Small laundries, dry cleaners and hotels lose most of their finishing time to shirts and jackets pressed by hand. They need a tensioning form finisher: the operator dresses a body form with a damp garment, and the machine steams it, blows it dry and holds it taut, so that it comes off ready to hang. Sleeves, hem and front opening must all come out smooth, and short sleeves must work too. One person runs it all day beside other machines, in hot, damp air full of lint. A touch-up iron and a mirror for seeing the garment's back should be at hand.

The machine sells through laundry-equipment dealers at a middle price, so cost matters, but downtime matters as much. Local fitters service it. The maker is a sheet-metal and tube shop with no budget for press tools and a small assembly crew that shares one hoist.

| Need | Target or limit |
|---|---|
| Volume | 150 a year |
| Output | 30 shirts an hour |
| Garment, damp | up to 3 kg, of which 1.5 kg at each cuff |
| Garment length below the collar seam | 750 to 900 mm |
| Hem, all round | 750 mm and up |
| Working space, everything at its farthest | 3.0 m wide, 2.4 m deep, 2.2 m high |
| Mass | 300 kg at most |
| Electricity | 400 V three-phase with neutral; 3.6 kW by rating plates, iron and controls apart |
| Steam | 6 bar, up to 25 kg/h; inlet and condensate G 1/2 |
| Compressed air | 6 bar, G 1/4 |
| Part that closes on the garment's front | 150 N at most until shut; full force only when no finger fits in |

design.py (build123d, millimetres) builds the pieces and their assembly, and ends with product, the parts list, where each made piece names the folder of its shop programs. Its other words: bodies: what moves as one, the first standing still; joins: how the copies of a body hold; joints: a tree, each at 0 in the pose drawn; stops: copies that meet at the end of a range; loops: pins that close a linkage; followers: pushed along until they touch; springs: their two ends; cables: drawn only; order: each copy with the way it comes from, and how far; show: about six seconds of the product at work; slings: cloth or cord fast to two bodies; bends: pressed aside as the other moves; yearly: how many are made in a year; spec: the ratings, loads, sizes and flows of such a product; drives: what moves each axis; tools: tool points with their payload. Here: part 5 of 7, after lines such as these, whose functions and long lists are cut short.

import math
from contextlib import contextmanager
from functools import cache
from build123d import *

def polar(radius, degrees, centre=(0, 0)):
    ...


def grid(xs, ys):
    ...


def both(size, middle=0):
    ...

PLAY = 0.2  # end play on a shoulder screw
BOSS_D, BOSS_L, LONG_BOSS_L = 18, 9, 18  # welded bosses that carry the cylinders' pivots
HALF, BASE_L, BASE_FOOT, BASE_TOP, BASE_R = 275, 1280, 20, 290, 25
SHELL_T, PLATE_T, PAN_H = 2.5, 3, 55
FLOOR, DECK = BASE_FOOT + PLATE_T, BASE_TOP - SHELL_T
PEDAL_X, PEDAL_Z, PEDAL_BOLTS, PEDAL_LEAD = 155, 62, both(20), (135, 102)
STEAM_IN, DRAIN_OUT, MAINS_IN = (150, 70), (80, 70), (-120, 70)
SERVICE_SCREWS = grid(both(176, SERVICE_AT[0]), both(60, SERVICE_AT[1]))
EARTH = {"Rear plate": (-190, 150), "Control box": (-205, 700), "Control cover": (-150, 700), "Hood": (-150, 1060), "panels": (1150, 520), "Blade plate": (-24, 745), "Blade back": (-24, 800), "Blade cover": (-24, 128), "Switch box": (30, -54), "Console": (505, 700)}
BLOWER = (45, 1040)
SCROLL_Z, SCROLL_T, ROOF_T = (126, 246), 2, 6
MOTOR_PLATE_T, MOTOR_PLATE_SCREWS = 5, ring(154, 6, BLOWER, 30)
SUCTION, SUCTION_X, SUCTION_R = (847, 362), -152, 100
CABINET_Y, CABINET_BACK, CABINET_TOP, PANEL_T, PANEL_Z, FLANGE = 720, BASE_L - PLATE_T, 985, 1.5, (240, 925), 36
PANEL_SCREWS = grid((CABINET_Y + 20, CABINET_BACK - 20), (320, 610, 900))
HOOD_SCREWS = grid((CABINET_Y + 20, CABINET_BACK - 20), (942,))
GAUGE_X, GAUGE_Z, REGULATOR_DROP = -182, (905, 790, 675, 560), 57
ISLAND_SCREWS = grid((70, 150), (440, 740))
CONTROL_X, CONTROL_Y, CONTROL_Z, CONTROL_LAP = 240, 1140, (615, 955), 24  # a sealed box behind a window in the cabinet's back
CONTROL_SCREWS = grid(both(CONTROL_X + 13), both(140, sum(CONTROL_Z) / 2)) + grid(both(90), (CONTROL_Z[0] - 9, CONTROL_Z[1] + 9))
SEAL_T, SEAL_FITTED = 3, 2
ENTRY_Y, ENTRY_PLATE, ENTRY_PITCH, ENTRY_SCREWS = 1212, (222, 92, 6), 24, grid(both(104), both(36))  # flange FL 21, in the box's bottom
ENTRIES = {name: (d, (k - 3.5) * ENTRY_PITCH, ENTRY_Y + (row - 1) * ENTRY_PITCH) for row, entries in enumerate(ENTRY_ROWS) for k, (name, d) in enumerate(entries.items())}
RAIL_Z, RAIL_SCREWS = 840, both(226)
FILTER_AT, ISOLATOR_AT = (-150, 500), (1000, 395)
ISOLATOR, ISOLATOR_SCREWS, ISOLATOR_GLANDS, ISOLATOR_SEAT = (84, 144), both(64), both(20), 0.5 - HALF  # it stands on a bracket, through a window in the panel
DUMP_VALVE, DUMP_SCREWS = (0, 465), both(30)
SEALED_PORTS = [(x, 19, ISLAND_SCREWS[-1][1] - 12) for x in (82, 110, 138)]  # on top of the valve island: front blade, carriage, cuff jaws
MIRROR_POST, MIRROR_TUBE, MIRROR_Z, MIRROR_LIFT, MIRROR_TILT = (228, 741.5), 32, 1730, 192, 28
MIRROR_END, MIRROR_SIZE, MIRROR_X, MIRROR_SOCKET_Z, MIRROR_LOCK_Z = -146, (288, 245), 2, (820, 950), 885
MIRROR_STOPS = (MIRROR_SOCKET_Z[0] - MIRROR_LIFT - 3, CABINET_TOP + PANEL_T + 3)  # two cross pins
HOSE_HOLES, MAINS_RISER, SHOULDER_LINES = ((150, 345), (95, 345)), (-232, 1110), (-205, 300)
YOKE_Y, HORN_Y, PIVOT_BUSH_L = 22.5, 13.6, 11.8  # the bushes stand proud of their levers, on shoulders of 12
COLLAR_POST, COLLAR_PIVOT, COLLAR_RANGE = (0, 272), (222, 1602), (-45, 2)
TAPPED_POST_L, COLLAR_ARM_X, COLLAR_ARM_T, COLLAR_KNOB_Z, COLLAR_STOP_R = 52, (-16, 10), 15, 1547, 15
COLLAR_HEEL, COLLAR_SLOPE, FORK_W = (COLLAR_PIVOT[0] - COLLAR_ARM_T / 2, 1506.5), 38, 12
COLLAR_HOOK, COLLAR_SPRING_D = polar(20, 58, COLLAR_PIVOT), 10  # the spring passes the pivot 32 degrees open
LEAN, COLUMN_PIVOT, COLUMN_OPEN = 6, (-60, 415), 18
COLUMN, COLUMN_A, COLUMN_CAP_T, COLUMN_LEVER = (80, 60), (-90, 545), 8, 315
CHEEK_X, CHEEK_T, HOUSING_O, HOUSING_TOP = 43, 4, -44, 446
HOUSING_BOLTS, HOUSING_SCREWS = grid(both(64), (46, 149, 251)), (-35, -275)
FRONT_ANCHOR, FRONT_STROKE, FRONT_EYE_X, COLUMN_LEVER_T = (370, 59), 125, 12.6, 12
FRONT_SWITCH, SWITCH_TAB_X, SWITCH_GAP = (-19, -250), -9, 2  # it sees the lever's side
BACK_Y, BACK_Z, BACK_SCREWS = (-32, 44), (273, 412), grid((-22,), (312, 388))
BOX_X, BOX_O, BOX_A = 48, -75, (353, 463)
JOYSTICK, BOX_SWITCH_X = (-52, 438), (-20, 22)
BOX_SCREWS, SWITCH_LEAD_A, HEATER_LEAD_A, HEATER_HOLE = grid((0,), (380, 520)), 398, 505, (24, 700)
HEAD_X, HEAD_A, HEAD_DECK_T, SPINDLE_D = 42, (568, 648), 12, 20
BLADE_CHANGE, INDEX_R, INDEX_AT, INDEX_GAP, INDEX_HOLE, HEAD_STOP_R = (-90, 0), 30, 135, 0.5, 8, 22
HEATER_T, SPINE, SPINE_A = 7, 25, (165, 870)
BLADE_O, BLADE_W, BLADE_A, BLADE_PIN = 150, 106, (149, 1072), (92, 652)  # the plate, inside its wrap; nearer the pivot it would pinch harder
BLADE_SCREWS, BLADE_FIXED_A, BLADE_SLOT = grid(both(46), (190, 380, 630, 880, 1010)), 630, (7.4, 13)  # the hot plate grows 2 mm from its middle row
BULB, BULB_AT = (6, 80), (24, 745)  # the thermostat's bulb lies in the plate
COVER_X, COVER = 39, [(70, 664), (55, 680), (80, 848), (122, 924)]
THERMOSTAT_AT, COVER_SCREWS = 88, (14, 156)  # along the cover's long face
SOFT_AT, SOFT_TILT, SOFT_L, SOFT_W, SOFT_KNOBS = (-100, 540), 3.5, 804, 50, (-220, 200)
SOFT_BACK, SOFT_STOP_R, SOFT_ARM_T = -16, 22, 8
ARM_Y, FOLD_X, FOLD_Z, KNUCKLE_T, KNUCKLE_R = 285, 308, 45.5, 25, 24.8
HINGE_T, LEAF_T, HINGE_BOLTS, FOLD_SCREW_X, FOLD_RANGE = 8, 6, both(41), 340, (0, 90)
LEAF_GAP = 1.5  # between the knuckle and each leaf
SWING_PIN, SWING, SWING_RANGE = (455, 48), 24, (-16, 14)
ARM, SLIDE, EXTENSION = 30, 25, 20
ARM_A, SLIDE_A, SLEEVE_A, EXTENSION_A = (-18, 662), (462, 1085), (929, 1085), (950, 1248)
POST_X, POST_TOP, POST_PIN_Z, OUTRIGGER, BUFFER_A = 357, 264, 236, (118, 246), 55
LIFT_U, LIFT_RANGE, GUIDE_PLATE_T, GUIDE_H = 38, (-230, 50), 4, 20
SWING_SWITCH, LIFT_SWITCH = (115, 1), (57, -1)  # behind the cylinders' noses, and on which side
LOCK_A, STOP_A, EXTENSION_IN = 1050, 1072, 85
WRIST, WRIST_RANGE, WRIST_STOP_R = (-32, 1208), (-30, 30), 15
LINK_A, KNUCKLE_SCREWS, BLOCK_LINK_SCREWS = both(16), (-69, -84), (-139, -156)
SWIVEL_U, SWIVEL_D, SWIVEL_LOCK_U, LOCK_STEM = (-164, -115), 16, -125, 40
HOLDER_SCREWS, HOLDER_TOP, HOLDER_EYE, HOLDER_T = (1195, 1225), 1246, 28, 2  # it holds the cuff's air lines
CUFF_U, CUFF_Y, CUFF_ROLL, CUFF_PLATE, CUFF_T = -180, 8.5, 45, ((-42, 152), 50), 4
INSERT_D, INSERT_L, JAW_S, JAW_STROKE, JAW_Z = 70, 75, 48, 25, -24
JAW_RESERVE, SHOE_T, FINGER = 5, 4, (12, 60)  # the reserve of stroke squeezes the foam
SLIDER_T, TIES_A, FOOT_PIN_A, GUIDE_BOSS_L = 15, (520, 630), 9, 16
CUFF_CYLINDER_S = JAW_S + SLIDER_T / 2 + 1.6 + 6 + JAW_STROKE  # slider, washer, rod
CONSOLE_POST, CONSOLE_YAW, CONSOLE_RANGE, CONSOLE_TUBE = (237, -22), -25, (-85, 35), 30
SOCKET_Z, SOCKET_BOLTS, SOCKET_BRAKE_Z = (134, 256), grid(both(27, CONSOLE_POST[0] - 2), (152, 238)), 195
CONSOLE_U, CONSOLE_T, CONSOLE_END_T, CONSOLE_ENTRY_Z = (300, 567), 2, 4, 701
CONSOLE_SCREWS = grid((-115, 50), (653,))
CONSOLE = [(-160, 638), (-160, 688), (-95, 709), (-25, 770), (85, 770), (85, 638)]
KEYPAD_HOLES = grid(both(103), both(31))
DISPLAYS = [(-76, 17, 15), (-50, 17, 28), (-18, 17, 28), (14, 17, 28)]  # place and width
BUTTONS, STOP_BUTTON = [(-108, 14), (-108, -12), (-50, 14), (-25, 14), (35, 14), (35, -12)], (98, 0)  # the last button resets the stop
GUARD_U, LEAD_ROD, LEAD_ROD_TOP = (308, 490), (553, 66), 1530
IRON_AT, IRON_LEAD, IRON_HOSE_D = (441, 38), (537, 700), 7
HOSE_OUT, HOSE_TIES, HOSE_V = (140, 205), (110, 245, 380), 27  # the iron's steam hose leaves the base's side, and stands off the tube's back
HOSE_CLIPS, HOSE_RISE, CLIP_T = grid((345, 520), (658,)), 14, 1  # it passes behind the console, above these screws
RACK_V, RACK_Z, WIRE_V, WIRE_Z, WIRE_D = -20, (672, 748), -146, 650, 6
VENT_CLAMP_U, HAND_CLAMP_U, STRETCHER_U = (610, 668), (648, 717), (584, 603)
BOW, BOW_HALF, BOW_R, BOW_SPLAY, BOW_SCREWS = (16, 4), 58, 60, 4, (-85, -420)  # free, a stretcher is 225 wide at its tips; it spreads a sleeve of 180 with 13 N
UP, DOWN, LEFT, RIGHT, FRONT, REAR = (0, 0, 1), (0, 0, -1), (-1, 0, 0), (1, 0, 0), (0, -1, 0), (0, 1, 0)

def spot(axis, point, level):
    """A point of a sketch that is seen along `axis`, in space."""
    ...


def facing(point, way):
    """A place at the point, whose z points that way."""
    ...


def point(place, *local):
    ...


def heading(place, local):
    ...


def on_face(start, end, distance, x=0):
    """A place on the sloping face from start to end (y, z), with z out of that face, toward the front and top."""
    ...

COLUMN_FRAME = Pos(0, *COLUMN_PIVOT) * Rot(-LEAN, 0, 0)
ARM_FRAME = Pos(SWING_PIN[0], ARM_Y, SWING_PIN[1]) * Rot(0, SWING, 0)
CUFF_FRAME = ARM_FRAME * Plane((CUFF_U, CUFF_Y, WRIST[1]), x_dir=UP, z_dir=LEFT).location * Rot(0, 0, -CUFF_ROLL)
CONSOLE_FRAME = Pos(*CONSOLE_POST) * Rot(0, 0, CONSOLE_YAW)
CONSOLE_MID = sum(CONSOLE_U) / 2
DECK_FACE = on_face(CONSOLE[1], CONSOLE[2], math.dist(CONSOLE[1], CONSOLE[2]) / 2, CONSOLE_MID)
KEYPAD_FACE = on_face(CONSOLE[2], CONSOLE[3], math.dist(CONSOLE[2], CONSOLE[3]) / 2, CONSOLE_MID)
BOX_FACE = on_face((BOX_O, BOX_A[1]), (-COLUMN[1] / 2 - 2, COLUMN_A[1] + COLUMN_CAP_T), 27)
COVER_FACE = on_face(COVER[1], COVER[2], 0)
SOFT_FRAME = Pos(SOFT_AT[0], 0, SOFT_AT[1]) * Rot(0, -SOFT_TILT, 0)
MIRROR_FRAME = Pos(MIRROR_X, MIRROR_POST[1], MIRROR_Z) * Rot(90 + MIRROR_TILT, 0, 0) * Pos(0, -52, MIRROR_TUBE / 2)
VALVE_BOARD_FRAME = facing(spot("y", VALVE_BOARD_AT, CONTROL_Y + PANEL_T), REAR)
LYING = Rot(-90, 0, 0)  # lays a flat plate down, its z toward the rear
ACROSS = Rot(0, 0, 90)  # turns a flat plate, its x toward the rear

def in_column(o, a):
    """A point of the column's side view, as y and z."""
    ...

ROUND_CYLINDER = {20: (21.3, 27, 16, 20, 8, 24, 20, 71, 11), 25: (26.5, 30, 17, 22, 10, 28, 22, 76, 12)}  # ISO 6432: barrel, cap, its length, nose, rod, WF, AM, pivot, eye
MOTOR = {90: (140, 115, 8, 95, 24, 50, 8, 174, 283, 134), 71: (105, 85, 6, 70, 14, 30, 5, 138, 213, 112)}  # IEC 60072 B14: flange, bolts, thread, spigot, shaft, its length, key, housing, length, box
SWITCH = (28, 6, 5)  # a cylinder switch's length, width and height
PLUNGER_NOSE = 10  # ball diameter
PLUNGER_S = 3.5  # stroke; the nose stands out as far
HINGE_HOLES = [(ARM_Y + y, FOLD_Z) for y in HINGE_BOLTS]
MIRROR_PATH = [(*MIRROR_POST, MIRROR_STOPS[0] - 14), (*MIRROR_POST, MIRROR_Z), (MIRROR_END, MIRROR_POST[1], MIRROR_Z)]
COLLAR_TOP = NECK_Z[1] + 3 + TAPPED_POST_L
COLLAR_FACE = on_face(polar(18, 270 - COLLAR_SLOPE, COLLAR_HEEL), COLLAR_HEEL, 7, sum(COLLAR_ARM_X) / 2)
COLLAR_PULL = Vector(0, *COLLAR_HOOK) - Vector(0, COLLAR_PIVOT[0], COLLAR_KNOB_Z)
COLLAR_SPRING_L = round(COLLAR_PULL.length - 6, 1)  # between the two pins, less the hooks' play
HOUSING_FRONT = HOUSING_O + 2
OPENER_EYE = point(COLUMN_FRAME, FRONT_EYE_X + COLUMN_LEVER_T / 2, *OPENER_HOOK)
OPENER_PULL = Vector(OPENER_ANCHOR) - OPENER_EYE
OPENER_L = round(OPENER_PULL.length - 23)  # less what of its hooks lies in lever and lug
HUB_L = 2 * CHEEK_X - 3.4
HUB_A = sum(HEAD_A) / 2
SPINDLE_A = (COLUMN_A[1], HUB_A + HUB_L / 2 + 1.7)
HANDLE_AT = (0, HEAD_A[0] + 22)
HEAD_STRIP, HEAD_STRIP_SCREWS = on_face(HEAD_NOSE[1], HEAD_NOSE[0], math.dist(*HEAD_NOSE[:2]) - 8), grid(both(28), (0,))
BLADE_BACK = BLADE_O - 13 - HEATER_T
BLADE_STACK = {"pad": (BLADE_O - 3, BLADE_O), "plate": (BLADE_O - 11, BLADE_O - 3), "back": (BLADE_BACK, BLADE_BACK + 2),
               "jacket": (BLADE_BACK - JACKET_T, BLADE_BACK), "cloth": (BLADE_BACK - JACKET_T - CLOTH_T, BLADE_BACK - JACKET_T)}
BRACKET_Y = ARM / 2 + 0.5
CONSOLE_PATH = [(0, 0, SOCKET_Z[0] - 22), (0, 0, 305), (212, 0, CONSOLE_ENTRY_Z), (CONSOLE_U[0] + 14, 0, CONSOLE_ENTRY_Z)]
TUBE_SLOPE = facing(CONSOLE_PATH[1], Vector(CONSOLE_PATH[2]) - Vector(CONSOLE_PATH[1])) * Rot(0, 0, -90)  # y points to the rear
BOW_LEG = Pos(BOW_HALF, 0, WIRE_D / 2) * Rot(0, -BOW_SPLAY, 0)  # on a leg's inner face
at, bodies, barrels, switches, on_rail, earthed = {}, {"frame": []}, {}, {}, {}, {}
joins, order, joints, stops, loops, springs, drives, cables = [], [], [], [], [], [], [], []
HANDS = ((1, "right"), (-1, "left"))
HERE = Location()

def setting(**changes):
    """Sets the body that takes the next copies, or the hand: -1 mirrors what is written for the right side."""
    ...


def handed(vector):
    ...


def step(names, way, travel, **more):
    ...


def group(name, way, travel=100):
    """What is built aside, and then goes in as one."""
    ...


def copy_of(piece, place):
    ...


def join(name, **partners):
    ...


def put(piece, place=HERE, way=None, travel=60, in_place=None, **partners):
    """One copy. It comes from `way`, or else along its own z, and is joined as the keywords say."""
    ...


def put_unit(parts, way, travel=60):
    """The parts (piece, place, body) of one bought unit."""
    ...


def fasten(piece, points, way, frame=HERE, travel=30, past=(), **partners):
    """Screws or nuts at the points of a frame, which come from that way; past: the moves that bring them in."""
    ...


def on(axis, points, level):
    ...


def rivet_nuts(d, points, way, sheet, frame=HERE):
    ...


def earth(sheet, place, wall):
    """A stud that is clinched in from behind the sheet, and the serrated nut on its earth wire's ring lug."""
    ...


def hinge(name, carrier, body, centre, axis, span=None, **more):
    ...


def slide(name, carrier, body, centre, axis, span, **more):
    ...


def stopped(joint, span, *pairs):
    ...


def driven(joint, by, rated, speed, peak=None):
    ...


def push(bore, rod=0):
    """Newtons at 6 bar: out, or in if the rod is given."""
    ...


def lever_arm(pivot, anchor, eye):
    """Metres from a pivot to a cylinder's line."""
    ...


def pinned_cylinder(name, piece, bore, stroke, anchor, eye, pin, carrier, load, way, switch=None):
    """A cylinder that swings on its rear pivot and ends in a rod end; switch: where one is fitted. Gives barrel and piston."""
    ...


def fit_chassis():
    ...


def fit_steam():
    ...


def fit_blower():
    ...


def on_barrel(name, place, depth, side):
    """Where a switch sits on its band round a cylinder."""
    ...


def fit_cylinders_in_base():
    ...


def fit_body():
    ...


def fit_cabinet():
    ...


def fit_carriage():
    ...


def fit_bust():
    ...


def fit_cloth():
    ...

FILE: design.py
def fit_collar_clamp():
    (left, right), (y, z), middle = COLLAR_ARM_X, COLLAR_PIVOT, sum(COLLAR_ARM_X) / 2
    with group("collar clamp", UP):
        bracket = put("Collar bracket")
        cheek = put("Collar cheek", way=RIGHT, weld=bracket)
        put("Spring pin 4x32", facing((middle - 16, *COLLAR_HOOK), RIGHT), press=[bracket, cheek])
        with setting(body="collar clamp"):
            with group("collar arm", DOWN):
                arm = put("Collar arm")
                put("Collar finger", way=FRONT, weld=arm)
                plate = put("Collar plate", COLLAR_FACE, heading(COLLAR_FACE, DOWN), 20)
                fasten("Button screw M3x4", [(0, 0, 2)], UP, COLLAR_FACE, 10)
                put("Collar pad", COLLAR_FACE, heading(COLLAR_FACE, DOWN), 20, glue=plate)
                put("Stud M6x40", facing((left - 2, y, COLLAR_KNOB_Z), RIGHT))
                put("Ball knob 25", facing((right, y, COLLAR_KNOB_Z), RIGHT))
            for x, way in ((left - 4, LEFT), (right + 4, RIGHT)):
                fasten("Step screw M5x4", [(x, y, z)], way)
            pin = put("Spring pin 4x12", facing((middle - FORK_W / 2, y, z - COLLAR_STOP_R), LEFT), press=arm)
        low = Vector(middle, y, COLLAR_KNOB_Z) + COLLAR_PULL.normalized() * 3.5
        spring = put("Collar spring", facing(low, COLLAR_PULL), heading(facing(low, COLLAR_PULL), REAR), 20)
    put("Clamping lever", Pos(*COLLAR_POST, COLLAR_TOP + 3) * Rot(0, 0, 170))
    springs.append({"copy": spring, "from": ["collar clamp", handed(low)], "to": ["frame", handed(low + COLLAR_PULL.normalized() * COLLAR_SPRING_L)]})
    hinge("collar clamp", "frame", "collar clamp", (middle, y, z), RIGHT, COLLAR_RANGE)
    stopped("collar clamp", COLLAR_RANGE, (pin, bracket))


def fit_head():
    """The two blades and their carrier, in the column's frame."""
    frame = COLUMN_FRAME
    up, front, rear = (heading(frame, way) for way in (UP, FRONT, REAR))
    with group("head frame", UP):
        hub = put("Hub", frame * Pos(0, 0, HUB_A))
        decks = [put("Head deck", frame * Pos(0, 0, a), up * way, weld=hub) for a, way in ((HEAD_A[0], -1), (HEAD_A[1] - HEAD_DECK_T, 1))]
        cheeks = [put("Head cheek", frame * Pos(side * (HEAD_X - 1.5), 0, 0) * ACROSS, (side, 0, 0), weld=decks) for side, _ in HANDS]
        put("Head hood", frame, front, weld=cheeks)
        put("Handle", frame * facing((HEAD_X, *HANDLE_AT), RIGHT), weld=cheeks[0])
        arm = put("Soft blade arm", frame * Pos(0, (PIVOT_BUSH_L + SOFT_ARM_T) / 2, 0), LEFT, weld=cheeks[1])
    for way in (1, -1):
        put("Hub bush", frame * facing((0, 0, HUB_A + way * HUB_L / 2), (0, 0, way)), press=hub)
    put("Head strip", frame * HEAD_STRIP)
    fasten("Button screw M4x6", on("z", HEAD_STRIP_SCREWS, 2), UP, frame * HEAD_STRIP)
    put("Stud M8x30", frame * facing((HEAD_X + 26, *HANDLE_AT), RIGHT))
    put("Ball knob 32", frame * facing((HEAD_X + 42, *HANDLE_AT), RIGHT))
    cap_top = COLUMN_A[1] + COLUMN_CAP_T
    pin = put("Spring pin 6x40", frame * Pos(HEAD_STOP_R, 0, cap_top - 6), -up, press=decks[0])
    nose = frame * facing((*polar(INDEX_R, INDEX_AT), cap_top + INDEX_GAP), DOWN)
    pressed = PLUNGER_S - INDEX_GAP - (PLUNGER_NOSE - math.sqrt(PLUNGER_NOSE**2 - INDEX_HOLE**2)) / 2
    _, plunger = put_unit([("Index plunger", nose), ("Index ball", nose * Pos(0, 0, -pressed), "index ball")], -up)
    slide("index ball", "head", "index ball", nose.position, up, (-pressed, PLUNGER_S - pressed))
    with group("heated blade", rear, 80):
        with group("blade back", UP):
            back = put("Blade back", frame)
            put("Blade spine", frame, front, weld=back)
            sides = [put("Cover side", frame * Pos(side * (COVER_X - 1.5), 0, 0) * ACROSS, front, weld=back) for side, _ in HANDS]
            put("Blade spacer", frame * Pos(0, *BLADE_PIN), front, weld=sides)
            for distance in COVER_SCREWS:
                put("Cover bar", frame * COVER_FACE * Pos(0, distance, 0), weld=sides)
        earth(back, frame * facing(spot("y", EARTH["Blade back"], BLADE_BACK), FRONT), 2)
        put("Cable bush", frame * facing(spot("y", HEATER_HOLE, BLADE_BACK), FRONT), travel=20)
        put("Blade heater", frame * Pos(0, BLADE_STACK["back"][1] + HEATER_T / 2, 0), rear)
        plate = put("Blade plate", frame, rear)
        fasten("Wave washer 7", on("y", BLADE_SCREWS, BLADE_BACK), FRONT, frame)
        fasten("Step screw M5x10", on("y", BLADE_SCREWS, BLADE_BACK - 1), FRONT, frame)
        put("Thermostat bulb", frame * Pos(BULB_AT[0] + 4 - BULB[0] / 2, BLADE_STACK["plate"][0] + 4, BULB_AT[1] + 8), rear, glue=plate)
        put("Blade pad", frame, rear, glue=plate)
        place = frame * facing(spot("y", EARTH["Blade plate"], BLADE_STACK["plate"][0]), FRONT)
        put("Serrated washer M5", place, travel=90)
        fasten("Button screw M5x8", [(0, 0, 1)], UP, place, 90)
        cloth = put("Blade cloth", frame, front, 100, glue=put("Blade jacket", frame, front, 100, glue=back))
        put("Blade binding", frame, in_place="opened", sew=cloth)
        put("Blade piping", frame, front, 100, sew=cloth)
        with group("blade cover", front):
            face = frame * COVER_FACE * Pos(0, THERMOSTAT_AT, 0)
            cover, vented = put("Blade cover", frame), frame * on_face(COVER[2], COVER[3], 0)
            put("Cover cap", vented, heading(vented, DOWN), weld=cover)
            earth(cover, frame * COVER_FACE * facing((*EARTH["Blade cover"], 0), DOWN), PANEL_T)
            put("Thermostat", face, heading(face, DOWN))
            fasten("Button screw M4x6", on("z", grid(both(14), (0,)), PANEL_T), UP, face)
        put("Thermostat panel", frame * COVER_FACE)
        fasten("Button screw M4x6", on("z", grid((0,), COVER_SCREWS), PANEL_T + 1), UP, frame * COVER_FACE)
        put("Thermostat knob", face)
        fasten("Set screw M5x6", [(0, -9, 14)], FRONT, face)
    # The bolt is eased to set the blade parallel to the post, and then drawn tight; the blade is drawn as fixed
    fasten("Cap screw M8x110", [(HEAD_X, *BLADE_PIN)], RIGHT, frame, 120)
    fasten("Lock nut M8", [(-HEAD_X, *BLADE_PIN)], LEFT, frame)
    soft = frame * SOFT_FRAME
    stop = put("Spring pin 6x16", frame * facing(spot("y", polar(SOFT_STOP_R, 90, SOFT_AT), PIVOT_BUSH_L / 2 + SOFT_ARM_T), FRONT), press=arm)
    with setting(body="soft blade"), group("soft blade", front):
        lug = put("Soft blade lug", soft)
        put("Soft blade bar", soft, LEFT, weld=lug)
        put("Soft blade bush", soft * facing((0, -PIVOT_BUSH_L / 2, 0), REAR), press=lug)
        strip = put("Soft blade", soft, LEFT)
        fasten("Thumb screw", on("x", grid((0,), SOFT_KNOBS), SOFT_BACK), RIGHT, soft)
        put("Soft blade pad", soft, LEFT, glue=strip)
    fasten("Shoulder screw 10x12", [(0, PIVOT_BUSH_L / 2 - 12 - PLAY, 0)], FRONT, soft)
    fasten("Thin nut M8", [(0, PIVOT_BUSH_L / 2 + SOFT_ARM_T, 0)], REAR, soft)
    hinge("blade change", "column", "head", point(frame, 0, 0, HUB_A), up, BLADE_CHANGE, after={"front clamp": COLUMN_OPEN}, holds_by=[plunger, "Column cap-1"])
    stopped("blade change", BLADE_CHANGE, (pin, "Column cap-1"))
    hinge("soft blade", "head", "soft blade", soft.position, rear, (0, 2 * SOFT_TILT), holds_by="load")
    stopped("soft blade", (0, 2 * SOFT_TILT), (stop, lug))

def fit_column():
    frame = COLUMN_FRAME
    up, front = heading(frame, UP), heading(frame, FRONT)
    with setting(body="column"):
        with group("column", front):
            with group("column frame", UP):
                column = put("Column", frame)
                hub = put("Hub", frame * facing((0, 0, 0), RIGHT), travel=100, weld=column)
                put("Column lever", frame * Pos(FRONT_EYE_X + COLUMN_LEVER_T / 2, 0, 0) * ACROSS, -up, 80, weld=column)
                cap = put("Column cap", frame * Pos(0, 0, COLUMN_A[1]), weld=column)
                put("Spindle", frame, weld=cap)
                for side, _ in HANDS:
                    fasten("Box boss", on("x", BOX_SCREWS, side * COLUMN[0] / 2), (side, 0, 0), frame, weld=column)
            put("Grommet", frame * facing((0, -COLUMN[1] / 2, SWITCH_LEAD_A), FRONT))
            put("Cable bush", frame * facing((0, COLUMN[1] / 2, HEATER_LEAD_A), REAR))
            for side, _ in HANDS:
                put("Hub bush", frame * facing((side * HUB_L / 2, 0, 0), (side, 0, 0)), press=hub)
        fasten("Shoulder screw 16x25", [(-FRONT_EYE_X, 0, -COLUMN_LEVER)], LEFT, frame, 55)
        fasten("Thin nut M12", [(FRONT_EYE_X + COLUMN_LEVER_T, 0, -COLUMN_LEVER)], RIGHT, frame)
    hook, pull = OPENER_EYE + OPENER_PULL.normalized() * 12, OPENER_PULL.normalized()
    spring = put("Opening spring", facing(hook, pull), [(-35, 0, 0), (0, -300, 0)])
    springs.append({"copy": spring, "from": ["column", handed(hook)], "to": ["frame", handed(hook + pull * OPENER_L)]})
    with group("housing", FRONT, 170):
        with group("housing frame", UP):
            cheeks = [put("Right cheek"), copy_of("Left cheek", HERE)]
            bars = [put("Housing bar", frame * Pos(0, HOUSING_FRONT + 2, a), LEFT, weld=cheeks) for a in HOUSING_SCREWS]
            sill = put("Housing sill", frame, LEFT, weld=cheeks)
            put("Switch tab", frame, heading(frame, REAR), weld=bars[1])
            step(cheeks[1:], LEFT, 60)
        put("Front switch", frame * facing((FRONT_EYE_X - SWITCH_GAP, *FRONT_SWITCH), RIGHT), travel=20)
        fasten("Panel nut M18", [(SWITCH_TAB_X, *FRONT_SWITCH)], LEFT, frame, 20)
        fasten("Panel nut M18", [(SWITCH_TAB_X + PLATE_T, *FRONT_SWITCH)], RIGHT, frame, 25)
    fasten("Button screw M6x16", on("y", HOUSING_BOLTS, -CHEEK_T), FRONT)
    put("Column shaft", frame * facing((0, 0, 0), RIGHT), travel=110)
    for side, _ in HANDS:
        fasten("Hole plug", [(side * (CHEEK_X + CHEEK_T), *in_column(0, -COLUMN_LEVER))], (side, 0, 0), press=cheeks[side < 0])
        fasten("Large washer M8", [(side * (CHEEK_X + CHEEK_T), *COLUMN_PIVOT)], (side, 0, 0))
        fasten("Button screw M8x16", [(side * (CHEEK_X + CHEEK_T + 2), *COLUMN_PIVOT)], (side, 0, 0))
    put("Housing cover", way=FRONT)
    fasten("Button screw M4x6", on("y", grid((0,), HOUSING_SCREWS), HOUSING_O), FRONT, frame)
    put("Housing lip", frame, front, glue=sill)
    with group("housing back", [(0, 0, 18), up * 160]):
        put("Housing lid", weld=put("Housing back"))
    for side, _ in HANDS:
        fasten("Button screw M4x6", on("x", BACK_SCREWS, side * (CHEEK_X + CHEEK_T + PANEL_T)), (side, 0, 0))
    hinge("front clamp", "frame", "column", frame.position, RIGHT, (0, COLUMN_OPEN))
    with setting(body="column"):
        with group("switch box", front):
            with group("switch box shell", UP):
                box = put("Switch box", frame)
                for side, _ in HANDS:
                    put("Switch box side", frame * Pos(side * (BOX_X - 1), 0, 0) * ACROSS, (side, 0, 0), weld=box)
            earth(box, frame * Pos(*EARTH["Switch box"], BOX_A[0] + 2), 2)
            put("Rocker switch", frame * BOX_FACE * Pos(BOX_SWITCH_X[0], 0, 0), snap=box)
            put("Push button", frame * BOX_FACE * Pos(BOX_SWITCH_X[1], 0, 0))
            fasten("Panel nut M16", [(BOX_SWITCH_X[1], 0, -2)], DOWN, frame * BOX_FACE, 25)
            for side, _ in HANDS:
                fasten("Joystick plate", [(side * BOX_X, *JOYSTICK)], (side, 0, 0), frame)
                fasten("Joystick", [(side * (BOX_X + 1), *JOYSTICK)], (side, 0, 0), frame, 40)
                fasten("Panel nut M16", [(side * (BOX_X - 2), *JOYSTICK)], (-side, 0, 0), frame, 31)
        for side, _ in HANDS:
            fasten("Button screw M5x8", on("x", BOX_SCREWS, side * BOX_X), (side, 0, 0), frame)
    with setting(body="head"), group("head", up, 150):
        fit_head()
    with setting(body="column"):
        put("Large washer M8", frame * Pos(0, 0, SPINDLE_A[1]), up, 30)
        fasten("Button screw M8x16", [(0, 0, SPINDLE_A[1] + 2)], UP, frame)


def fit_cuff(word):
    """Wrist and cuff clamp, on the extension."""
    arm, cuff = ARM_FRAME, CUFF_FRAME
    u, a = WRIST
    outward, across, links = heading(arm, RIGHT), heading(cuff, RIGHT), [a + rise for rise in LINK_A]
    with setting(body=f"{word} cuff"):
        with group("cuff", REAR, 40):
            put("Swivel block", arm * Pos(0, CUFF_Y, a))
            for level in links:
                put("Wrist link", arm * Pos(0, -6.5, level), FRONT)
            fasten("Button screw M5x12", on("y", grid(BLOCK_LINK_SCREWS, links), -9), FRONT, arm)
            with group("cuff head", -outward):
                plate = put("Cuff plate", cuff)
                put("Cuff bracket", cuff, outward, weld=plate)
                put("Cuff stub", cuff, outward)
                put("Cuff insert", cuff)
                fasten("Button screw M8x25", [(0, 0, 8)], UP, cuff, 100)
                place = cuff * facing((CUFF_CYLINDER_S, 0, JAW_Z), LEFT)
                unit = put_unit([("Cuff cylinder", place), ("Cuff piston", place * Pos(0, 0, JAW_STROKE), f"{word} jaw")], across)
                fasten("Button screw M5x12", on("z", grid(both(11), both(11)), CUFF_T), UP, place, 20)
                with setting(body=f"{word} jaw"):
                    put("Washer M6", cuff * facing((JAW_S + SLIDER_T / 2, 0, JAW_Z), RIGHT), outward)
                    put("Jaw slider", cuff * Pos(JAW_S, 0, 0), outward)
                    fasten("Button screw M6x25", [(JAW_S - SLIDER_T / 2, 0, JAW_Z)], LEFT, cuff, 26, past=[outward * 60])
                    put("Jaw shoe", cuff * Pos(JAW_S, 0, 0))
                    seat = cuff * Pos(JAW_S, 0, PLAY + SHOE_T)
                    put("Cuff jaw", seat, travel=80, glue=put("Jaw finger", seat))
            put("Large washer M8", arm * facing((SWIVEL_U[1] + PLAY, CUFF_Y, a), RIGHT), travel=20)
            fasten("Button screw M8x16", [(SWIVEL_U[1] + PLAY + 2, CUFF_Y, a)], RIGHT, arm)
            # With this screw eased the cuff head is rolled to the front, as far as its air lines allow; it is drawn as fixed
            put("Swivel lock", arm * Pos(SWIVEL_LOCK_U, CUFF_Y, a + SWIVEL_D / 2))
            knuckle = put("Wrist knuckle", arm, REAR)
            fasten("Button screw M5x12", on("y", grid(KNUCKLE_SCREWS, links), -9), FRONT, arm)
            pin = put("Spring pin 4x12", arm * facing(spot("y", polar(WRIST_STOP_R, 90, WRIST), 2), FRONT), press=knuckle)
            put("Friction washer", arm * Pos(u, -4.5, a), FRONT, 20)
        lever = put("Clamping lever", arm * facing((u, -10, a), FRONT) * Rot(0, 0, -80))
    hinge(f"{word} wrist", f"{word} extension", f"{word} cuff", point(arm, u, 0, a), REAR, WRIST_RANGE, holds_by=[lever, f"Wrist ear-{len(at['Wrist ear'])}"])
    stopped(f"{word} wrist", WRIST_RANGE, (pin, f"Wrist ear-{len(at['Wrist ear'])}"))
    slide(f"{word} cuff jaw", f"{word} cuff", f"{word} jaw", point(cuff, JAW_S, 0, JAW_Z), across, (0, JAW_STROKE))
    driven(f"{word} cuff jaw", unit, push(20) / 3, 100)  # at 2 bar


def fit_arm(word):
    arm, middle = ARM_FRAME, Pos(0, ARM_Y, 0)
    bracket, lower, upper, extension = (f"{word} {name}" for name in ("bracket", "arm", "slide", "extension"))
    along, outward = heading(arm, UP), heading(arm, RIGHT)
    inner = KNUCKLE_T / 2 + LEAF_GAP
    with group("hinge", RIGHT):
        plate = put("Hinge plate", middle)
        leaves = [put("Hinge leaf", Pos(FOLD_X, ARM_Y, FOLD_Z + way * (inner + LEAF_T / 2)) * LYING, RIGHT, weld=plate) for way in (1, -1)]
        bush = put("Hinge bush", Pos(FOLD_X, ARM_Y, FOLD_Z - inner), [(0, 0, 10), (60, 0, 0)], press=leaves[1])
    fasten("Button screw M8x25", on("x", HINGE_HOLES, HALF + HINGE_T), RIGHT)
    with setting(body=bracket):
        with group("bracket", RIGHT):
            with group("bracket frame", UP):
                knuckle = put("Knuckle", Pos(FOLD_X, ARM_Y, FOLD_Z) * LYING)
                post = put("Cylinder post", Pos(POST_X, ARM_Y, 0), UP, weld=knuckle)
                sides = [put("Bracket side", middle * Pos(0, way * (BRACKET_Y + 2), 0), (0, way, 0), weld=knuckle) for way in (-1, 1)]
                seat = Pos(SWING_PIN[0], ARM_Y, SWING_PIN[1]) * Rot(0, SWING + SWING_RANGE[1], 0) * facing((ARM / 2 + 15, 0, BUFFER_A), LEFT) * ACROSS
                put("Buffer seat", seat, weld=sides)
                put("Boss", facing((POST_X, ARM_Y - ARM / 2, POST_PIN_Z), FRONT), weld=post)
            fasten("Button screw M8x16", [(FOLD_SCREW_X, ARM_Y - BRACKET_Y - 4, FOLD_Z)], FRONT)
            put("Tube plug 30", Pos(POST_X, ARM_Y, POST_TOP), press=post)
            put("Rubber buffer", seat, travel=20)
    reach = inner + LEAF_T
    # The sleeve slides in the upper leaf: through it the spring washer presses the knuckle on the bush's flange
    put("Hinge sleeve", Pos(FOLD_X, ARM_Y, FOLD_Z + KNUCKLE_T / 2))
    put("Spring washer M10", Pos(FOLD_X, ARM_Y, FOLD_Z + reach + 1))
    fasten("Cap screw M10x55", [(FOLD_X, ARM_Y, FOLD_Z + reach + 3.5)], UP, travel=65)
    fasten("Lock nut M10", [(FOLD_X, ARM_Y, FOLD_Z - reach)], DOWN, travel=15)
    hinge(f"{word} fold", "frame", bracket, (FOLD_X, ARM_Y, FOLD_Z), UP, FOLD_RANGE, after={f"{word} swing": 9}, holds_by=[bush, knuckle])
    stopped(f"{word} fold", FOLD_RANGE, (knuckle, plate))
    guide = ARM_A[1] + GUIDE_PLATE_T
    with setting(body=lower), group("arm", along, 150):
        with group("lower arm", UP):
            tube = put("Lower arm", arm)
            put("Outrigger", arm * Pos(0, -ARM / 2 - 4, 0), FRONT, weld=tube)
            collar = put("Guide collar", arm * Pos(0, 0, guide), weld=put("Guide plate", arm * Pos(0, 0, ARM_A[1]), weld=tube))
            put("Guide boss", arm * facing((-17.5, 0, guide + GUIDE_H / 2), LEFT), weld=collar)
        put("Swing bush", arm * facing((0, 15.3, 0), FRONT), press=tube)
        for a in TIES_A:
            put("Cable tie", arm * Pos(0, 0, a), in_place="tied", tie=tube)
        place, out = arm * Pos(LIFT_U, 0, ARM_A[1]), -LIFT_RANGE[0]
        on_barrel(f"{word} cuff height", place, *LIFT_SWITCH)
        unit = put_unit([("Height cylinder", place), ("Height piston", place * Pos(0, 0, out), upper)], -along, 320)
        put("Nose nut", arm * Pos(LIFT_U, 0, guide) * ACROSS, travel=300)
        with setting(body=upper):
            put("Rod nut M10", arm * Pos(LIFT_U, 0, SLEEVE_A[0] - 9))
            with group("slide", along, 260):
                with group("slide frame", UP):
                    tube = put("Slide", arm)
                    outer = put("Sleeve", arm, travel=170)
                    put("Rod lug", arm * Pos(0, 0, SLEEVE_A[0]), -along, 480, weld=[tube, outer])
                    put("Lock cheek", arm * Pos(0, -ARM / 2 - 4, 0), FRONT, weld=outer)
                    put("Boss", arm * facing((ARM / 2, 0, STOP_A), RIGHT), weld=outer)
                with setting(body=lower):
                    put("Guide bush", arm * Pos(0, 0, guide), -along, 240)
                put("Slide foot", arm * Pos(0, 0, SLIDE_A[0]), -along)
                put("Spring pin 4x24", arm * facing((0, 12, SLIDE_A[0] + FOOT_PIN_A), FRONT), press=tube)
            put("Rod nut M10", arm * Pos(LIFT_U, 0, SLEEVE_A[0]) * ACROSS)
        fasten("Cap screw M5x20", [(-17.5 - GUIDE_BOSS_L, 0, guide + GUIDE_H / 2)], LEFT, arm)
        with setting(body=extension), group("extension", along, 160):
            bar = put("Extension", arm)
            put("Wrist ear", arm * Pos(0, -7.5, 0), -outward, weld=bar)
            put("Tube plug 20", arm * Pos(0, 0, EXTENSION_A[1]), press=bar)
            put("Line holder", arm, outward)
            fasten("Button screw M4x6", on("x", grid((0,), HOLDER_SCREWS), EXTENSION / 2 + HOLDER_T), RIGHT, arm)
            put("Tube grommet", arm * Pos(HOLDER_EYE, 0, HOLDER_TOP))
        with setting(body=upper):
            stop = fasten("Button screw M6x16", [(ARM / 2 + BOSS_L, 0, STOP_A)], RIGHT, arm)[0]
            lock = put("Tommy screw", arm * facing((0, -EXTENSION / 2 - 16, LOCK_A), FRONT) * Rot(0, 0, -55))
        fit_cuff(word)
    with setting(body=bracket):
        fasten("Shoulder screw 12x40", [(SWING_PIN[0], ARM_Y + 20, SWING_PIN[1])], REAR, travel=70)
        fasten("Lock nut M10", [(SWING_PIN[0], ARM_Y - 20 - PLAY, SWING_PIN[1])], FRONT)
    slide(f"{word} cuff height", lower, upper, point(arm, 0, 0, guide), along, LIFT_RANGE)
    driven(f"{word} cuff height", unit, push(25), 80)
    slide(f"{word} extension", upper, extension, point(arm, 0, 0, LOCK_A), along, (-EXTENSION_IN, 0), holds_by=[lock, bar])
    stopped(f"{word} extension", (-EXTENSION_IN, 0), (stop, bar))
    y = ARM_Y - ARM / 2 - BOSS_L - 8.1
    anchor, eye = (POST_X, y, POST_PIN_Z), point(arm, OUTRIGGER[0], y - ARM_Y, OUTRIGGER[1])
    with setting(body=lower):
        fasten("Washer M10", [spot("y", OUTRIGGER, -ARM / 2 - 8)], FRONT, arm)
    unit = pinned_cylinder(f"{word} swing", "Swing", 25, 100, anchor, eye, REAR, bracket, lower, FRONT, SWING_SWITCH)
    with setting(body=bracket):
        fasten("Shoulder screw 8x16", [(POST_X, y - 8.1, POST_PIN_Z)], FRONT)
    with setting(body=lower):
        fasten("Shoulder screw 10x16", [spot("y", OUTRIGGER, -ARM / 2 - 8 - 16 - PLAY)], FRONT, arm, 40)
        fasten("Thin nut M8", [spot("y", OUTRIGGER, -ARM / 2)], REAR, arm)
    hinge(f"{word} swing", bracket, lower, arm.position, REAR, SWING_RANGE)
    outermost = lever_arm((SWING_PIN[0], y, SWING_PIN[1]), anchor, point(arm * Rot(0, SWING_RANGE[1], 0), OUTRIGGER[0], y - ARM_Y, OUTRIGGER[1]))
    driven(f"{word} swing", unit, push(25, 10) * outermost, 25, push(25) * outermost)


def fit_console():
    frame, top = CONSOLE_FRAME, CONSOLE[3][1]
    left, right, front = (heading(frame, way) for way in (LEFT, RIGHT, FRONT))
    with group("console socket", FRONT):
        plate = put("Socket plate")
        socket = put("Console socket", Pos(*CONSOLE_POST), FRONT, weld=plate)
        brake = Pos(*CONSOLE_POST, SOCKET_BRAKE_Z) * facing((CONSOLE_TUBE / 2, 0, 0), RIGHT)
        put("Weld nut M8", brake * Pos(0, 0, 3), weld=socket)
    fasten("Button screw M6x16", on("y", SOCKET_BOLTS, -4), FRONT)
    with setting(body="console"):
        with group("console", UP, 160):
            with group("console frame", UP):
                box = put("Console", frame)
                ends = [put(piece, frame * Pos(u, 0, 0) * ACROSS, way, weld=box) for piece, u, way in (("Console left end", CONSOLE_U[0] + CONSOLE_T - CONSOLE_END_T / 2, left), ("Console right end", CONSOLE_U[1] - CONSOLE_T / 2, right))]
                tube = put("Console tube", frame, left, weld=ends[0])
                collar = put("Console collar", frame * Pos(0, 0, SOCKET_Z[1]), DOWN, 160, weld=tube)
                for u in GUARD_U:
                    put("Guard", frame * Pos(u, 0, 0), weld=box)
                bar = put("Rack bar", frame * Pos(0, RACK_V, 0), right, weld=ends[1])
                wire = put("Rack wire", frame, right, weld=ends[1])
            earth(box, frame * facing(spot("y", EARTH["Console"], CONSOLE[-1][0] - CONSOLE_T), FRONT), CONSOLE_T)
            face = frame * KEYPAD_FACE
            for piece, rise in (("Keypad", 0), ("Bezel", 1.5)):
                put(piece, face * Pos(0, 0, rise), [heading(face, UP) * 2, right * 260])
            fasten("Standoff M3x10", on("z", KEYPAD_HOLES, -CONSOLE_T), DOWN, face, 20)
            fasten("Button screw M3x10", on("z", KEYPAD_HOLES, 3.5), UP, face, 12)
            with group("keypad board", heading(face, DOWN), 20):
                circuit = put("Keypad board", face * Pos(0, 0, -CONSOLE_T - 11.6))
                for x, y, width in DISPLAYS:
                    put("Program display" if width < 20 else "Timer display", face * Pos(x, y, -CONSOLE_T - 10), solder=circuit)
            fasten("Button screw M3x6", on("z", KEYPAD_HOLES, -CONSOLE_T - 11.6), DOWN, face, 15)
            face = frame * DECK_FACE
            fasten("Push button", on("z", BUTTONS, 0), UP, face)
            fasten("Panel nut M16", on("z", BUTTONS, -CONSOLE_T), DOWN, face)
            fasten("Stop legend", on("z", [STOP_BUTTON], 0), UP, face)
            fasten("Stop button", on("z", [STOP_BUTTON], 1), UP, face, 50)
            fasten("Panel nut M22", on("z", [STOP_BUTTON], -CONSOLE_T), DOWN, face, 45)
            fasten("Iron socket", on("y", [IRON_LEAD], CONSOLE[-1][0]), REAR, frame)
            fasten("Panel nut M16", on("y", [IRON_LEAD], CONSOLE[-1][0] - CONSOLE_T), FRONT, frame)
            rivet_nuts(5, on("y", HOSE_CLIPS, CONSOLE[-1][0]), REAR, box, frame)
            fasten("Hose clip", on("y", HOSE_CLIPS, CONSOLE[-1][0]), REAR, frame)
            fasten("Button screw M5x16", on("y", HOSE_CLIPS, CONSOLE[-1][0] + 2 * CLIP_T), REAR, frame)
            for distance in HOSE_TIES:
                put("Hose tie", frame * TUBE_SLOPE * Pos(0, 0, distance), in_place="tied", tie=tube)
            put("Tube bush", frame * facing(CONSOLE_PATH[0], DOWN), press=tube)
            put("Lead spring", frame * Pos(*LEAD_ROD, top))
            fasten("Thin nut M8", [(*LEAD_ROD, top - CONSOLE_T)], DOWN, frame)
            with group("console bottom", DOWN):
                bottom = put("Console bottom", frame)
                put("Console handle", frame, DOWN, weld=bottom)
                for u, way in ((CONSOLE_U[0] + CONSOLE_T, LEFT), (CONSOLE_U[1] - CONSOLE_T, RIGHT)):
                    rivet_nuts(5, on("x", CONSOLE_SCREWS, u), way, bottom, frame)
            for u, way in ((CONSOLE_U[0] + CONSOLE_T - CONSOLE_END_T, LEFT), (CONSOLE_U[1], RIGHT)):
                fasten("Button screw M5x16", on("x", CONSOLE_SCREWS, u), way, frame)
        put("Lead rod", frame * Pos(*LEAD_ROD, 0))
        rest = put("Iron rest", frame * Pos(CONSOLE_MID - 2, IRON_AT[1], top), glue=box)
        place = frame * Pos(*IRON_AT, top + 14)
        join(put_unit([("Iron body", place), ("Iron handle", place)], UP)[0], rests=rest)
        for k, u in enumerate(STRETCHER_U, 1):
            place = frame * Pos(u, WIRE_V, WIRE_Z) * ACROSS
            with group(f"stretcher {k}", [(0, 0, 30), right * 220]):
                bow = put("Stretcher bow", place)
                for turn in (0, 180):
                    leg = place * Rot(0, 0, turn) * BOW_LEG
                    put("Stretcher slat", leg * Pos(BOW[1], 0, 0), heading(leg, RIGHT))
                    fasten("Wood screw 3x16", on("x", grid((0,), BOW_SCREWS), 0), LEFT, leg, 20)
            join(bow, rests=wire)
        for u in VENT_CLAMP_U:
            place = frame * Pos(u, RACK_V, RACK_Z[1])
            join(put_unit([("Vent clamp", place), ("Vent clamp paddle", place)], UP, 100)[0], rests=bar)
        for u in HAND_CLAMP_U:
            place = frame * Pos(u, WIRE_V, WIRE_Z)
            join(put_unit([("Hand clamp", place), ("Hand clamp strap", place), ("Hand clamp pad", place)], [(0, 0, 20), front * 60])[0], rests=wire)
    hinge("console", "frame", "console", (*CONSOLE_POST, SOCKET_Z[1]), UP, CONSOLE_RANGE, lifts_off=True, holds_by=[put("Friction screw", brake), tube])
    stopped("console", CONSOLE_RANGE, (collar, plate))


def fit_covers():
    for side, _ in HANDS:
        place = Pos(side * PEDAL_X, 0, PEDAL_Z)
        put_unit([("Pedal base", place), ("Pedal", place)], FRONT)
        fasten("Button screw M6x16", on("y", grid(PEDAL_BOLTS, (0,)), -2.5), FRONT, place)
        put("Cable bush", facing((side * PEDAL_LEAD[0], 0, PEDAL_LEAD[1]), FRONT))
    put("Service cover", way=RIGHT, travel=12)
    fasten("Button screw M5x12", on("x", SERVICE_SCREWS, HALF + PANEL_T), RIGHT)
    inside = CABINET_BACK + SEAL_FITTED
    with group("control cover", REAR):
        cover = put("Control cover", Pos(0, inside, 0))
        earth(cover, facing(spot("y", EARTH["Control cover"], inside), FRONT), PANEL_T)
        put("Control seal", Pos(0, inside, 0), FRONT, glue=cover)
    fasten("Button screw M5x16", on("y", CONTROL_SCREWS, inside + PANEL_T), REAR)
    with group("hood", UP):
        earth(put("Hood"), facing((*EARTH["Hood"], CABINET_TOP), DOWN), PANEL_T)
    with setting(body="mirror"):
        with group("mirror", UP, 400):
            post = put("Mirror post")
            out = heading(MIRROR_FRAME, UP)
            tray = put("Mirror tray", MIRROR_FRAME, out, weld=post)
            put("Mirror glass", MIRROR_FRAME * Pos(0, 0, PANEL_T), out, glue=tray)  # on a soft mirror adhesive
            put("Edge trim", MIRROR_FRAME, out, clamp=tray)
            put("Round plug", facing(MIRROR_PATH[-1], LEFT), press=post)
        ends = fasten("Spring pin 6x40", on("y", grid(MIRROR_POST[:1], MIRROR_STOPS), MIRROR_POST[1] - 17), REAR, travel=100, past=[(200, 0, 0)], press=post)
    lever = put("Clamping lever", facing((MIRROR_POST[0], MIRROR_POST[1] - MIRROR_TUBE / 2 - 16, MIRROR_LOCK_Z), FRONT) * Rot(0, 0, -90))
    # With the lever eased the post also turns in its socket
    slide("mirror", "frame", "mirror", (*MIRROR_POST, MIRROR_LOCK_Z), UP, (0, MIRROR_LIFT), holds_by=[lever, post])
    stopped("mirror", (0, MIRROR_LIFT), (ends[1], "Hood-1"), (ends[0], "Mirror socket-1"))
    with group("left panel", LEFT, 120):
        earth(put("Left panel", Pos(-HALF - PANEL_T / 2, 0, 0) * ACROSS), facing((-HALF, *EARTH["panels"]), RIGHT), PANEL_T)
    with group("right panel", RIGHT):
        earth(put("Right panel", Pos(HALF + PANEL_T / 2, 0, 0) * ACROSS), facing((HALF, *EARTH["panels"]), LEFT), PANEL_T)
    for side, _ in HANDS:
        fasten("Button screw M5x12", on("x", PANEL_SCREWS + HOOD_SCREWS, side * (HALF + PANEL_T)), (side, 0, 0))


def dress():
    shirt = put("Shirt", in_place="opened")
    for _, word in HANDS:
        with setting(body=f"{word} cuff"):
            put(f"{word.capitalize()} shirt sleeve", in_place="opened", sew=shirt)


SWITCHGEAR = {"Terminal block": (60, 50, 46), "Circuit breaker": (72, 84, 76), "Motor starter": (45, 130, 92), "Heater contactor": (36, 84, 68),
              "Safety relay": (23, 100, 112), "Interlock relay": (25, 80, 94), "Power supply": (70, 92, 58)}  # width, height, depth

fit_chassis()
fit_cylinders_in_base()
fit_steam()
fit_blower()
fit_body()
fit_cabinet()
fit_bust()
fit_carriage()
fit_cloth()
fit_column()
fit_collar_clamp()
for hand, word in HANDS:
    with setting(hand=hand):
        fit_arm(word)
fit_covers()
fit_console()
dress()


# ---------------------------------------------------------------- Cables, tubes and hoses
#
# Supply rails
#   400 V, three phases and neutral, 10 A a phase at most: mains lead (5 x 1.5 mm2) -> isolator -> terminal block -> breaker (16 A, 30 mA)
#   230 V behind the breaker: L1 for the blade heater, L2 for the iron, L3 for the power supply
#   Earth: terminal block -> a stud each on chassis, control box, its cover, hood, side panels, switch box and console, and on
#   from the switch box to the blade's back, its cover and its hot plate; the motors and the iron are earthed by their cables
#   24 V, 4.2 A: power supply -> safety relay -> valve board (fuse 3 A), interlock relays, the iron's contactor and dump valve
#   5 V, 0.5 A: converter on the valve board -> keypad board, through the console cable
#   Air, 6 bar: lockable shut-off and filter -> dump valve with soft start -> valve island -> regulators -> flow controls -> cylinders
#     Panel regulators: clamps, carriage, arms, front blade. That of the arms feeds only the outward swing; they come back at 6 bar
#     Cuff jaws: a sealed regulator holds them at 2 bar, so that they close with 63 N
#     Front blade: it closes only while a pedal is held, from a sealed regulator at 0.5 bar. With its weight and against its spring
#     that leaves 5 N m for the soft blade, and 13 N m at most for the heated one: 32 N at the hem, 91 N at its lower end.
#     A second valve adds the panel regulator's pressure
#     Carriage: a sealed regulator holds 2 bar under the piston, which lifts it with 75 N more than its weight. It also feeds the
#     panel regulator above the piston, so that the pull on the hem is set from nothing (0.7 bar) to 135 N at most
#   Steam, 6 bar: strainer -> separator -> coil (17 kg/h while it blows) -> trap; from the separator's top, steam valve (21 kg/h
#   while it sprays) -> spray pipe, and iron valve -> hose -> iron. That hose shares no tube, hole or box with a cable
#   Water: spray pipe -> plenum, and front post -> water pot; each has a drain hose through the rear plate
# Loads and inputs
#   Blower motor, 4.6 A, and suction motor, 1 A: a motor starter each, by their own cables (4 x 1.5 mm2)
#   The side-channel blower draws the front post dry (10 l/s at 30 mbar), and blows out through the cabinet's back
#   Blade heater, 4.3 A: first heater contactor (fuse 6 A) -> rocker switch -> thermostat -> thermal cut-out, by the heater cable
#   Iron, 3.5 A: second heater contactor (fuse 6 A) -> its socket on the console -> the iron's lead; its thumb switch comes back on the third
#   pole to the iron valve, which so has the same fuse and contactor
#   15 valve coils, 63 mA each: valve board J5 and J6, by the island's two cables. The rear expander has a valve of its own:
#   a hem of 1,010 round or more is held by all three clamps, and a smaller one, down to 650, by the rear clamp alone
#   Steam valve, 0.42 A, and three contactor coils, 0.15 A each: valve board J7
#   Pedals, joysticks and the column's button: valve board J3, by their leads
#   Keypad, five buttons and displays: keypad board, which talks to valve board J2 by RS-485
# Interlocks: the switches' leads meet at the valve island, and one cable takes them to four relays of 10 mA. The relays' contacts
# are wired in series with valve coils, so that no program can pass them by
#   K1, blade shut: the front switch sees the column's lever only within 4 mm of the post. It feeds the valve for the full pressure
#   K2, arms out: both swing cylinders' switches, shut until an arm is drawn in by more than 5 degrees
#   K3, carriage down: the carriage cylinder's switch
#   K4, clear for short sleeves: the three hem clamps are shut and both cuffs are in the top 50 mm of their stroke, where they pass
#   over the clamps at any height of the carriage
#   The carriage lifts through K2 or K4; the arms are drawn in through K2, K3 or K4; cuffs sink and hem clamps open through K2 or K3
# Stop button (two contacts) and reset button (two cores): to the safety relay, each by a cable of its own. The relay drops the
# 24 V of all coils: motors, heater, iron and both steam valves stop, and the dump valve vents the island. The spring opens the
# blade, and pilot checks hold the carriage and the arms. Nothing comes back until the stop is released and the reset is pressed

CABLE, HOT_CABLE, AIR_TUBE, BRAID = "black rubber", "silicone", "#d9d31e plastic", "stainless steel"
EARTH_WIRE, PTFE_TUBE, SUCTION_HOSE, IRON_CORD = "#7fb52a plastic", "white plastic", "dark grey plastic", "#10142c rubber"
ISLAND_Y, ISLAND_FOOT = CABINET_Y + 45, ISLAND_SCREWS[0][1] + 12
PLUGS = {"supply": (76, 2), "bus": (58, 41), "pedals": (-58, 41), "column": (-46, 41), "photocell": (-35, 41), "first valves": (-56, -41), "second valves": (0, -41), "steam valve": (46, -41), "contactors": (54, -41)}
WIRE_LANE, AIR_LANE, UNDER_BOX = FLOOR + 7, FLOOR + 24, 560  # heights of the runs along the floor, and over the blower's motor


def lay(d, finish, *corners, bend=None):
    """A run through its corners, each rounded as far as there is room. A word among them names the body that carries what follows."""
    body, points, carriers = "frame", [], []
    for corner in corners:
        if isinstance(corner, str):
            body = corner
        else:
            points.append(Vector(corner))
            carriers.append(body)
    legs = [b - a for a, b in zip(points, points[1:])]
    slopes = [0, *(math.tan(math.radians(a.get_angle(b)) / 2) + 1e-9 for a, b in zip(legs, legs[1:])), 0]
    stations = [(carriers[0], points[0], legs[0])]
    for k in range(1, len(legs)):
        radius = min(bend or 5 * d, legs[k - 1].length / (slopes[k - 1] + slopes[k]), legs[k].length / (slopes[k] + slopes[k + 1]))
        before, after, reach = legs[k - 1].normalized(), legs[k].normalized(), radius * slopes[k]
        middle = [(points[k] + (after - before).normalized() * (math.hypot(radius, reach) - radius), before + after)] if slopes[k] > 0.4 else []
        stations += [(carriers[k], *station) for station in ((points[k] - before * reach, before), *middle, (points[k] + after * reach, after))]
    stations.append((carriers[-1], points[-1], legs[-1]))
    stations = stations[:1] + [b for a, b in zip(stations, stations[1:]) if (b[1] - a[1]).length > 1]
    cables.append({"d": d, "finish": finish, "through": [[body, handed(p), handed(way.normalized())] for body, p, way in stations]})


def ports(place, bore, stroke):
    """The front and the rear fitting of a round cylinder: each a point 20 before it, and its mouth."""
    _, cap, cap_l, _, _, _, _, pivot, eye = ROUND_CYLINDER[bore]
    return [[point(place, cap / 2 + out, 0, z) for out in (34, 14)] for z in (-cap_l / 2, eye - pivot - stroke + cap_l / 2)]


def from_island(x):
    return [(x, ISLAND_Y, ISLAND_FOOT), (x, ISLAND_Y, AIR_LANE)]


def from_coil(x):
    """A switch's lead leaves the valve island at its lowest coil."""
    return [(x, CABINET_Y + 62.5, ISLAND_FOOT + 10), (x, 812, ISLAND_FOOT + 10), (x, 812, WIRE_LANE)]


def to_switch(name, out=25, height=SWITCH[2] / 2):
    return [point(switches[name], math.copysign(SWITCH[0] / 2, out) + reach, 0, height + rise) for reach, rise in ((out, 4), (0, 0))]


def on_plug(name, out=0):
    """A point on a plug of the valve board, or that far before it."""
    return point(VALVE_BOARD_FRAME, *PLUGS[name], 20 + out)


def from_plug(name):
    return [on_plug(name), on_plug(name, 42)]


def from_device(name, side=-1, aside=0, out=25):
    """Leaves a device on the rail at its top (1) or bottom (-1)."""
    x, height = on_rail[name]
    return [(x + aside, CONTROL_Y + 33, RAIL_Z + side * level) for level in (height / 2, 65 + out)]


def out_of_box(name):
    """Down through its hole in the entry plate; the rear rows turn off lower than the front one."""
    _, x, y = ENTRIES[name]
    return [(x, y, z) for z in (CONTROL_Z[0] + 42, CONTROL_Z[0] - 7, UNDER_BOX - (y - ENTRY_Y) / 2)]


def to_floor(name, lane):
    *way, (x, y, z) = out_of_box(name)
    return [*way, (x, y, z), (x, CONTROL_Y - 10, z), (lane, 900, z), (lane, 800, z), (lane, 800, WIRE_LANE)]


def to_stud(sheet, angle=0):
    return [point(earthed[sheet], *polar(out, angle), 2) for out in (30, 4.3)]


def wire_earth():
    start, (x, z) = from_device("Terminal block-1", aside=20), EARTH["Control cover"]
    lay(3, EARTH_WIRE, *start, *to_stud("Control box-1"))
    lay(3, EARTH_WIRE, *start, (x - 60, ENTRY_Y, z + 30), (x - 60, ENTRY_Y + 30, z - 60), (x + 50, ENTRY_Y + 45, z - 60), *to_stud("Control cover-1"), bend=30)  # long enough to set the cover down
    lay(3, EARTH_WIRE, *start, *out_of_box("chassis earth"), (-135, 1235, 500), (-135, 1235, EARTH["Rear plate"][1]), *to_stud("Rear plate-1"))
    way = out_of_box("hood earth")
    lay(3, EARTH_WIRE, *start, *way, (-110, CONTROL_Y - 20, way[-1][2]), (-110, CONTROL_Y - 20, 900), (-80, EARTH["Hood"][1], 960), *to_stud("Hood-1"))
    for side, word in HANDS:  # long enough to set a panel down
        lay(3, EARTH_WIRE, *start, *out_of_box(f"{word} earth"), (side * 200, 1200, 520), (side * 250, 1220, 590), *to_stud(f"{word.capitalize()} panel-1"), bend=40)

def wire_cabinet():
    (x, z), (y, middle), turn = MAINS_IN, ISOLATOR_AT, -170
    low, high = (middle + rise for rise in ISOLATOR_GLANDS)
    lay(12, CABLE, (x, BASE_L + 190, 6), (x, BASE_L + 130, 6), (x, BASE_L + 75, z), (x, 1200, z), (*MAINS_RISER, z), (*MAINS_RISER, low), (turn, y + 75, low), (turn, y, low), (ISOLATOR_SEAT - 6, y, low), bend=40)
    lay(12, CABLE, *from_device("Terminal block-1"), *out_of_box("mains"), (turn, y + 90, high), (turn, y, high), (ISOLATOR_SEAT - 6, y, high), bend=40)
    lay(8, CABLE, *from_device("Terminal block-1", 1, -15), *from_device("Circuit breaker-1", 1, -26)[::-1])
    for k, name in enumerate(("Motor starter-1", "Motor starter-2", "Heater contactor-1", "Heater contactor-2", "Power supply-1")):
        lay(6, CABLE, *from_device("Circuit breaker-1", 1, 12 - 7 * k, 21 + 5.5 * k), *from_device(name, 1, 0, 21 + 5.5 * k)[::-1])
    lay(4, CABLE, *from_device("Power supply-1", out=10), *from_device("Safety relay-1", aside=8, out=10)[::-1])
    for name, aside, far in (("Heater contactor-2", -6, -12), ("Interlock relay-1", 0, 8)):
        lay(3, CABLE, *from_device("Safety relay-1", 1, aside, 0), *from_device(name, 1, far, 0)[::-1])
    lay(10, CABLE, *from_device("Motor starter-1"), *out_of_box("blower"), (-50, 925, UNDER_BOX + 12), (BLOWER[0], 925, 470), (BLOWER[0], 925, SCROLL_Z[1] + ROOF_T + MOTOR_PLATE_T + 100))
    lay(9, CABLE, *from_device("Motor starter-2"), *out_of_box("suction"), (-215, SUCTION[0], UNDER_BOX + 12), (-215, SUCTION[0], SUCTION[1] + MOTOR[71][9]))
    lay(5, CABLE, *from_device("Safety relay-1", aside=2, out=0), *from_plug("supply")[::-1])
    for name in ("Motor starter-1", "Motor starter-2", "Heater contactor-1"):
        lay(3, CABLE, *from_plug("contactors"), (30, ENTRY_Y, 725), *from_device(name, aside=12, out=35)[::-1])
    for name, z in (("first valves", 689), ("second valves", 620), ("interlocks", 528)):
        start, way = from_plug(name) if name in PLUGS else from_device("Interlock relay-1"), out_of_box(name)
        lay(ENTRIES[name][0], CABLE, *start, *way, (110, 1060, UNDER_BOX), (110, 900, z), (110, CABINET_Y + 62.5, z))
    (x, z), level = FILTER_AT, (ISLAND_Y - 22, DUMP_VALVE[1])
    lay(8, AIR_TUBE, (x + 22, CABINET_BACK + 28, z), (x + 75, CABINET_BACK + 28, z), (x + 75, 900, z), (x + 75, *level), (DUMP_VALVE[0] - 22, *level), bend=26)
    lay(8, AIR_TUBE, (DUMP_VALVE[0] + 22, *level), (60, *level))
    lay(4, CABLE, *from_device("Safety relay-1", aside=-3), *out_of_box("dump valve"), (0, 900, UNDER_BOX), (DUMP_VALVE[0], 860, DUMP_VALVE[1]), (DUMP_VALVE[0], CABINET_Y + SHELL_T + 74, DUMP_VALVE[1]))
    for x, y, z in SEALED_PORTS:
        y += CABINET_Y + SHELL_T
        lay(4, AIR_TUBE, (x, y, z + 52), (x, y, z + 80), (x, y + 32, z + 80), (x, y + 32, z - 2))
    for k, z in enumerate(GAUGE_Z):
        y, low = CABINET_Y + 27, z - REGULATOR_DROP
        lay(6, AIR_TUBE, (GAUGE_X + 20, y, low), (-90 + 12 * k, y, low), (10, y - 4, 720 - 60 * k), (60, y - 4, 720 - 60 * k))
        lay(6, AIR_TUBE, (GAUGE_X - 20, y, low), (GAUGE_X - 50, y, low), (GAUGE_X - 50, y, low - 40), (-150 + 12 * k, y, low - 40), (10, y - 4, 690 - 60 * k), (60, y - 4, 690 - 60 * k))
        lay(4, AIR_TUBE, (GAUGE_X, CABINET_Y + 50.5, low), (GAUGE_X, CABINET_Y + 80, low), (GAUGE_X, CABINET_Y + 80, z), (GAUGE_X, CABINET_Y + 30, z))
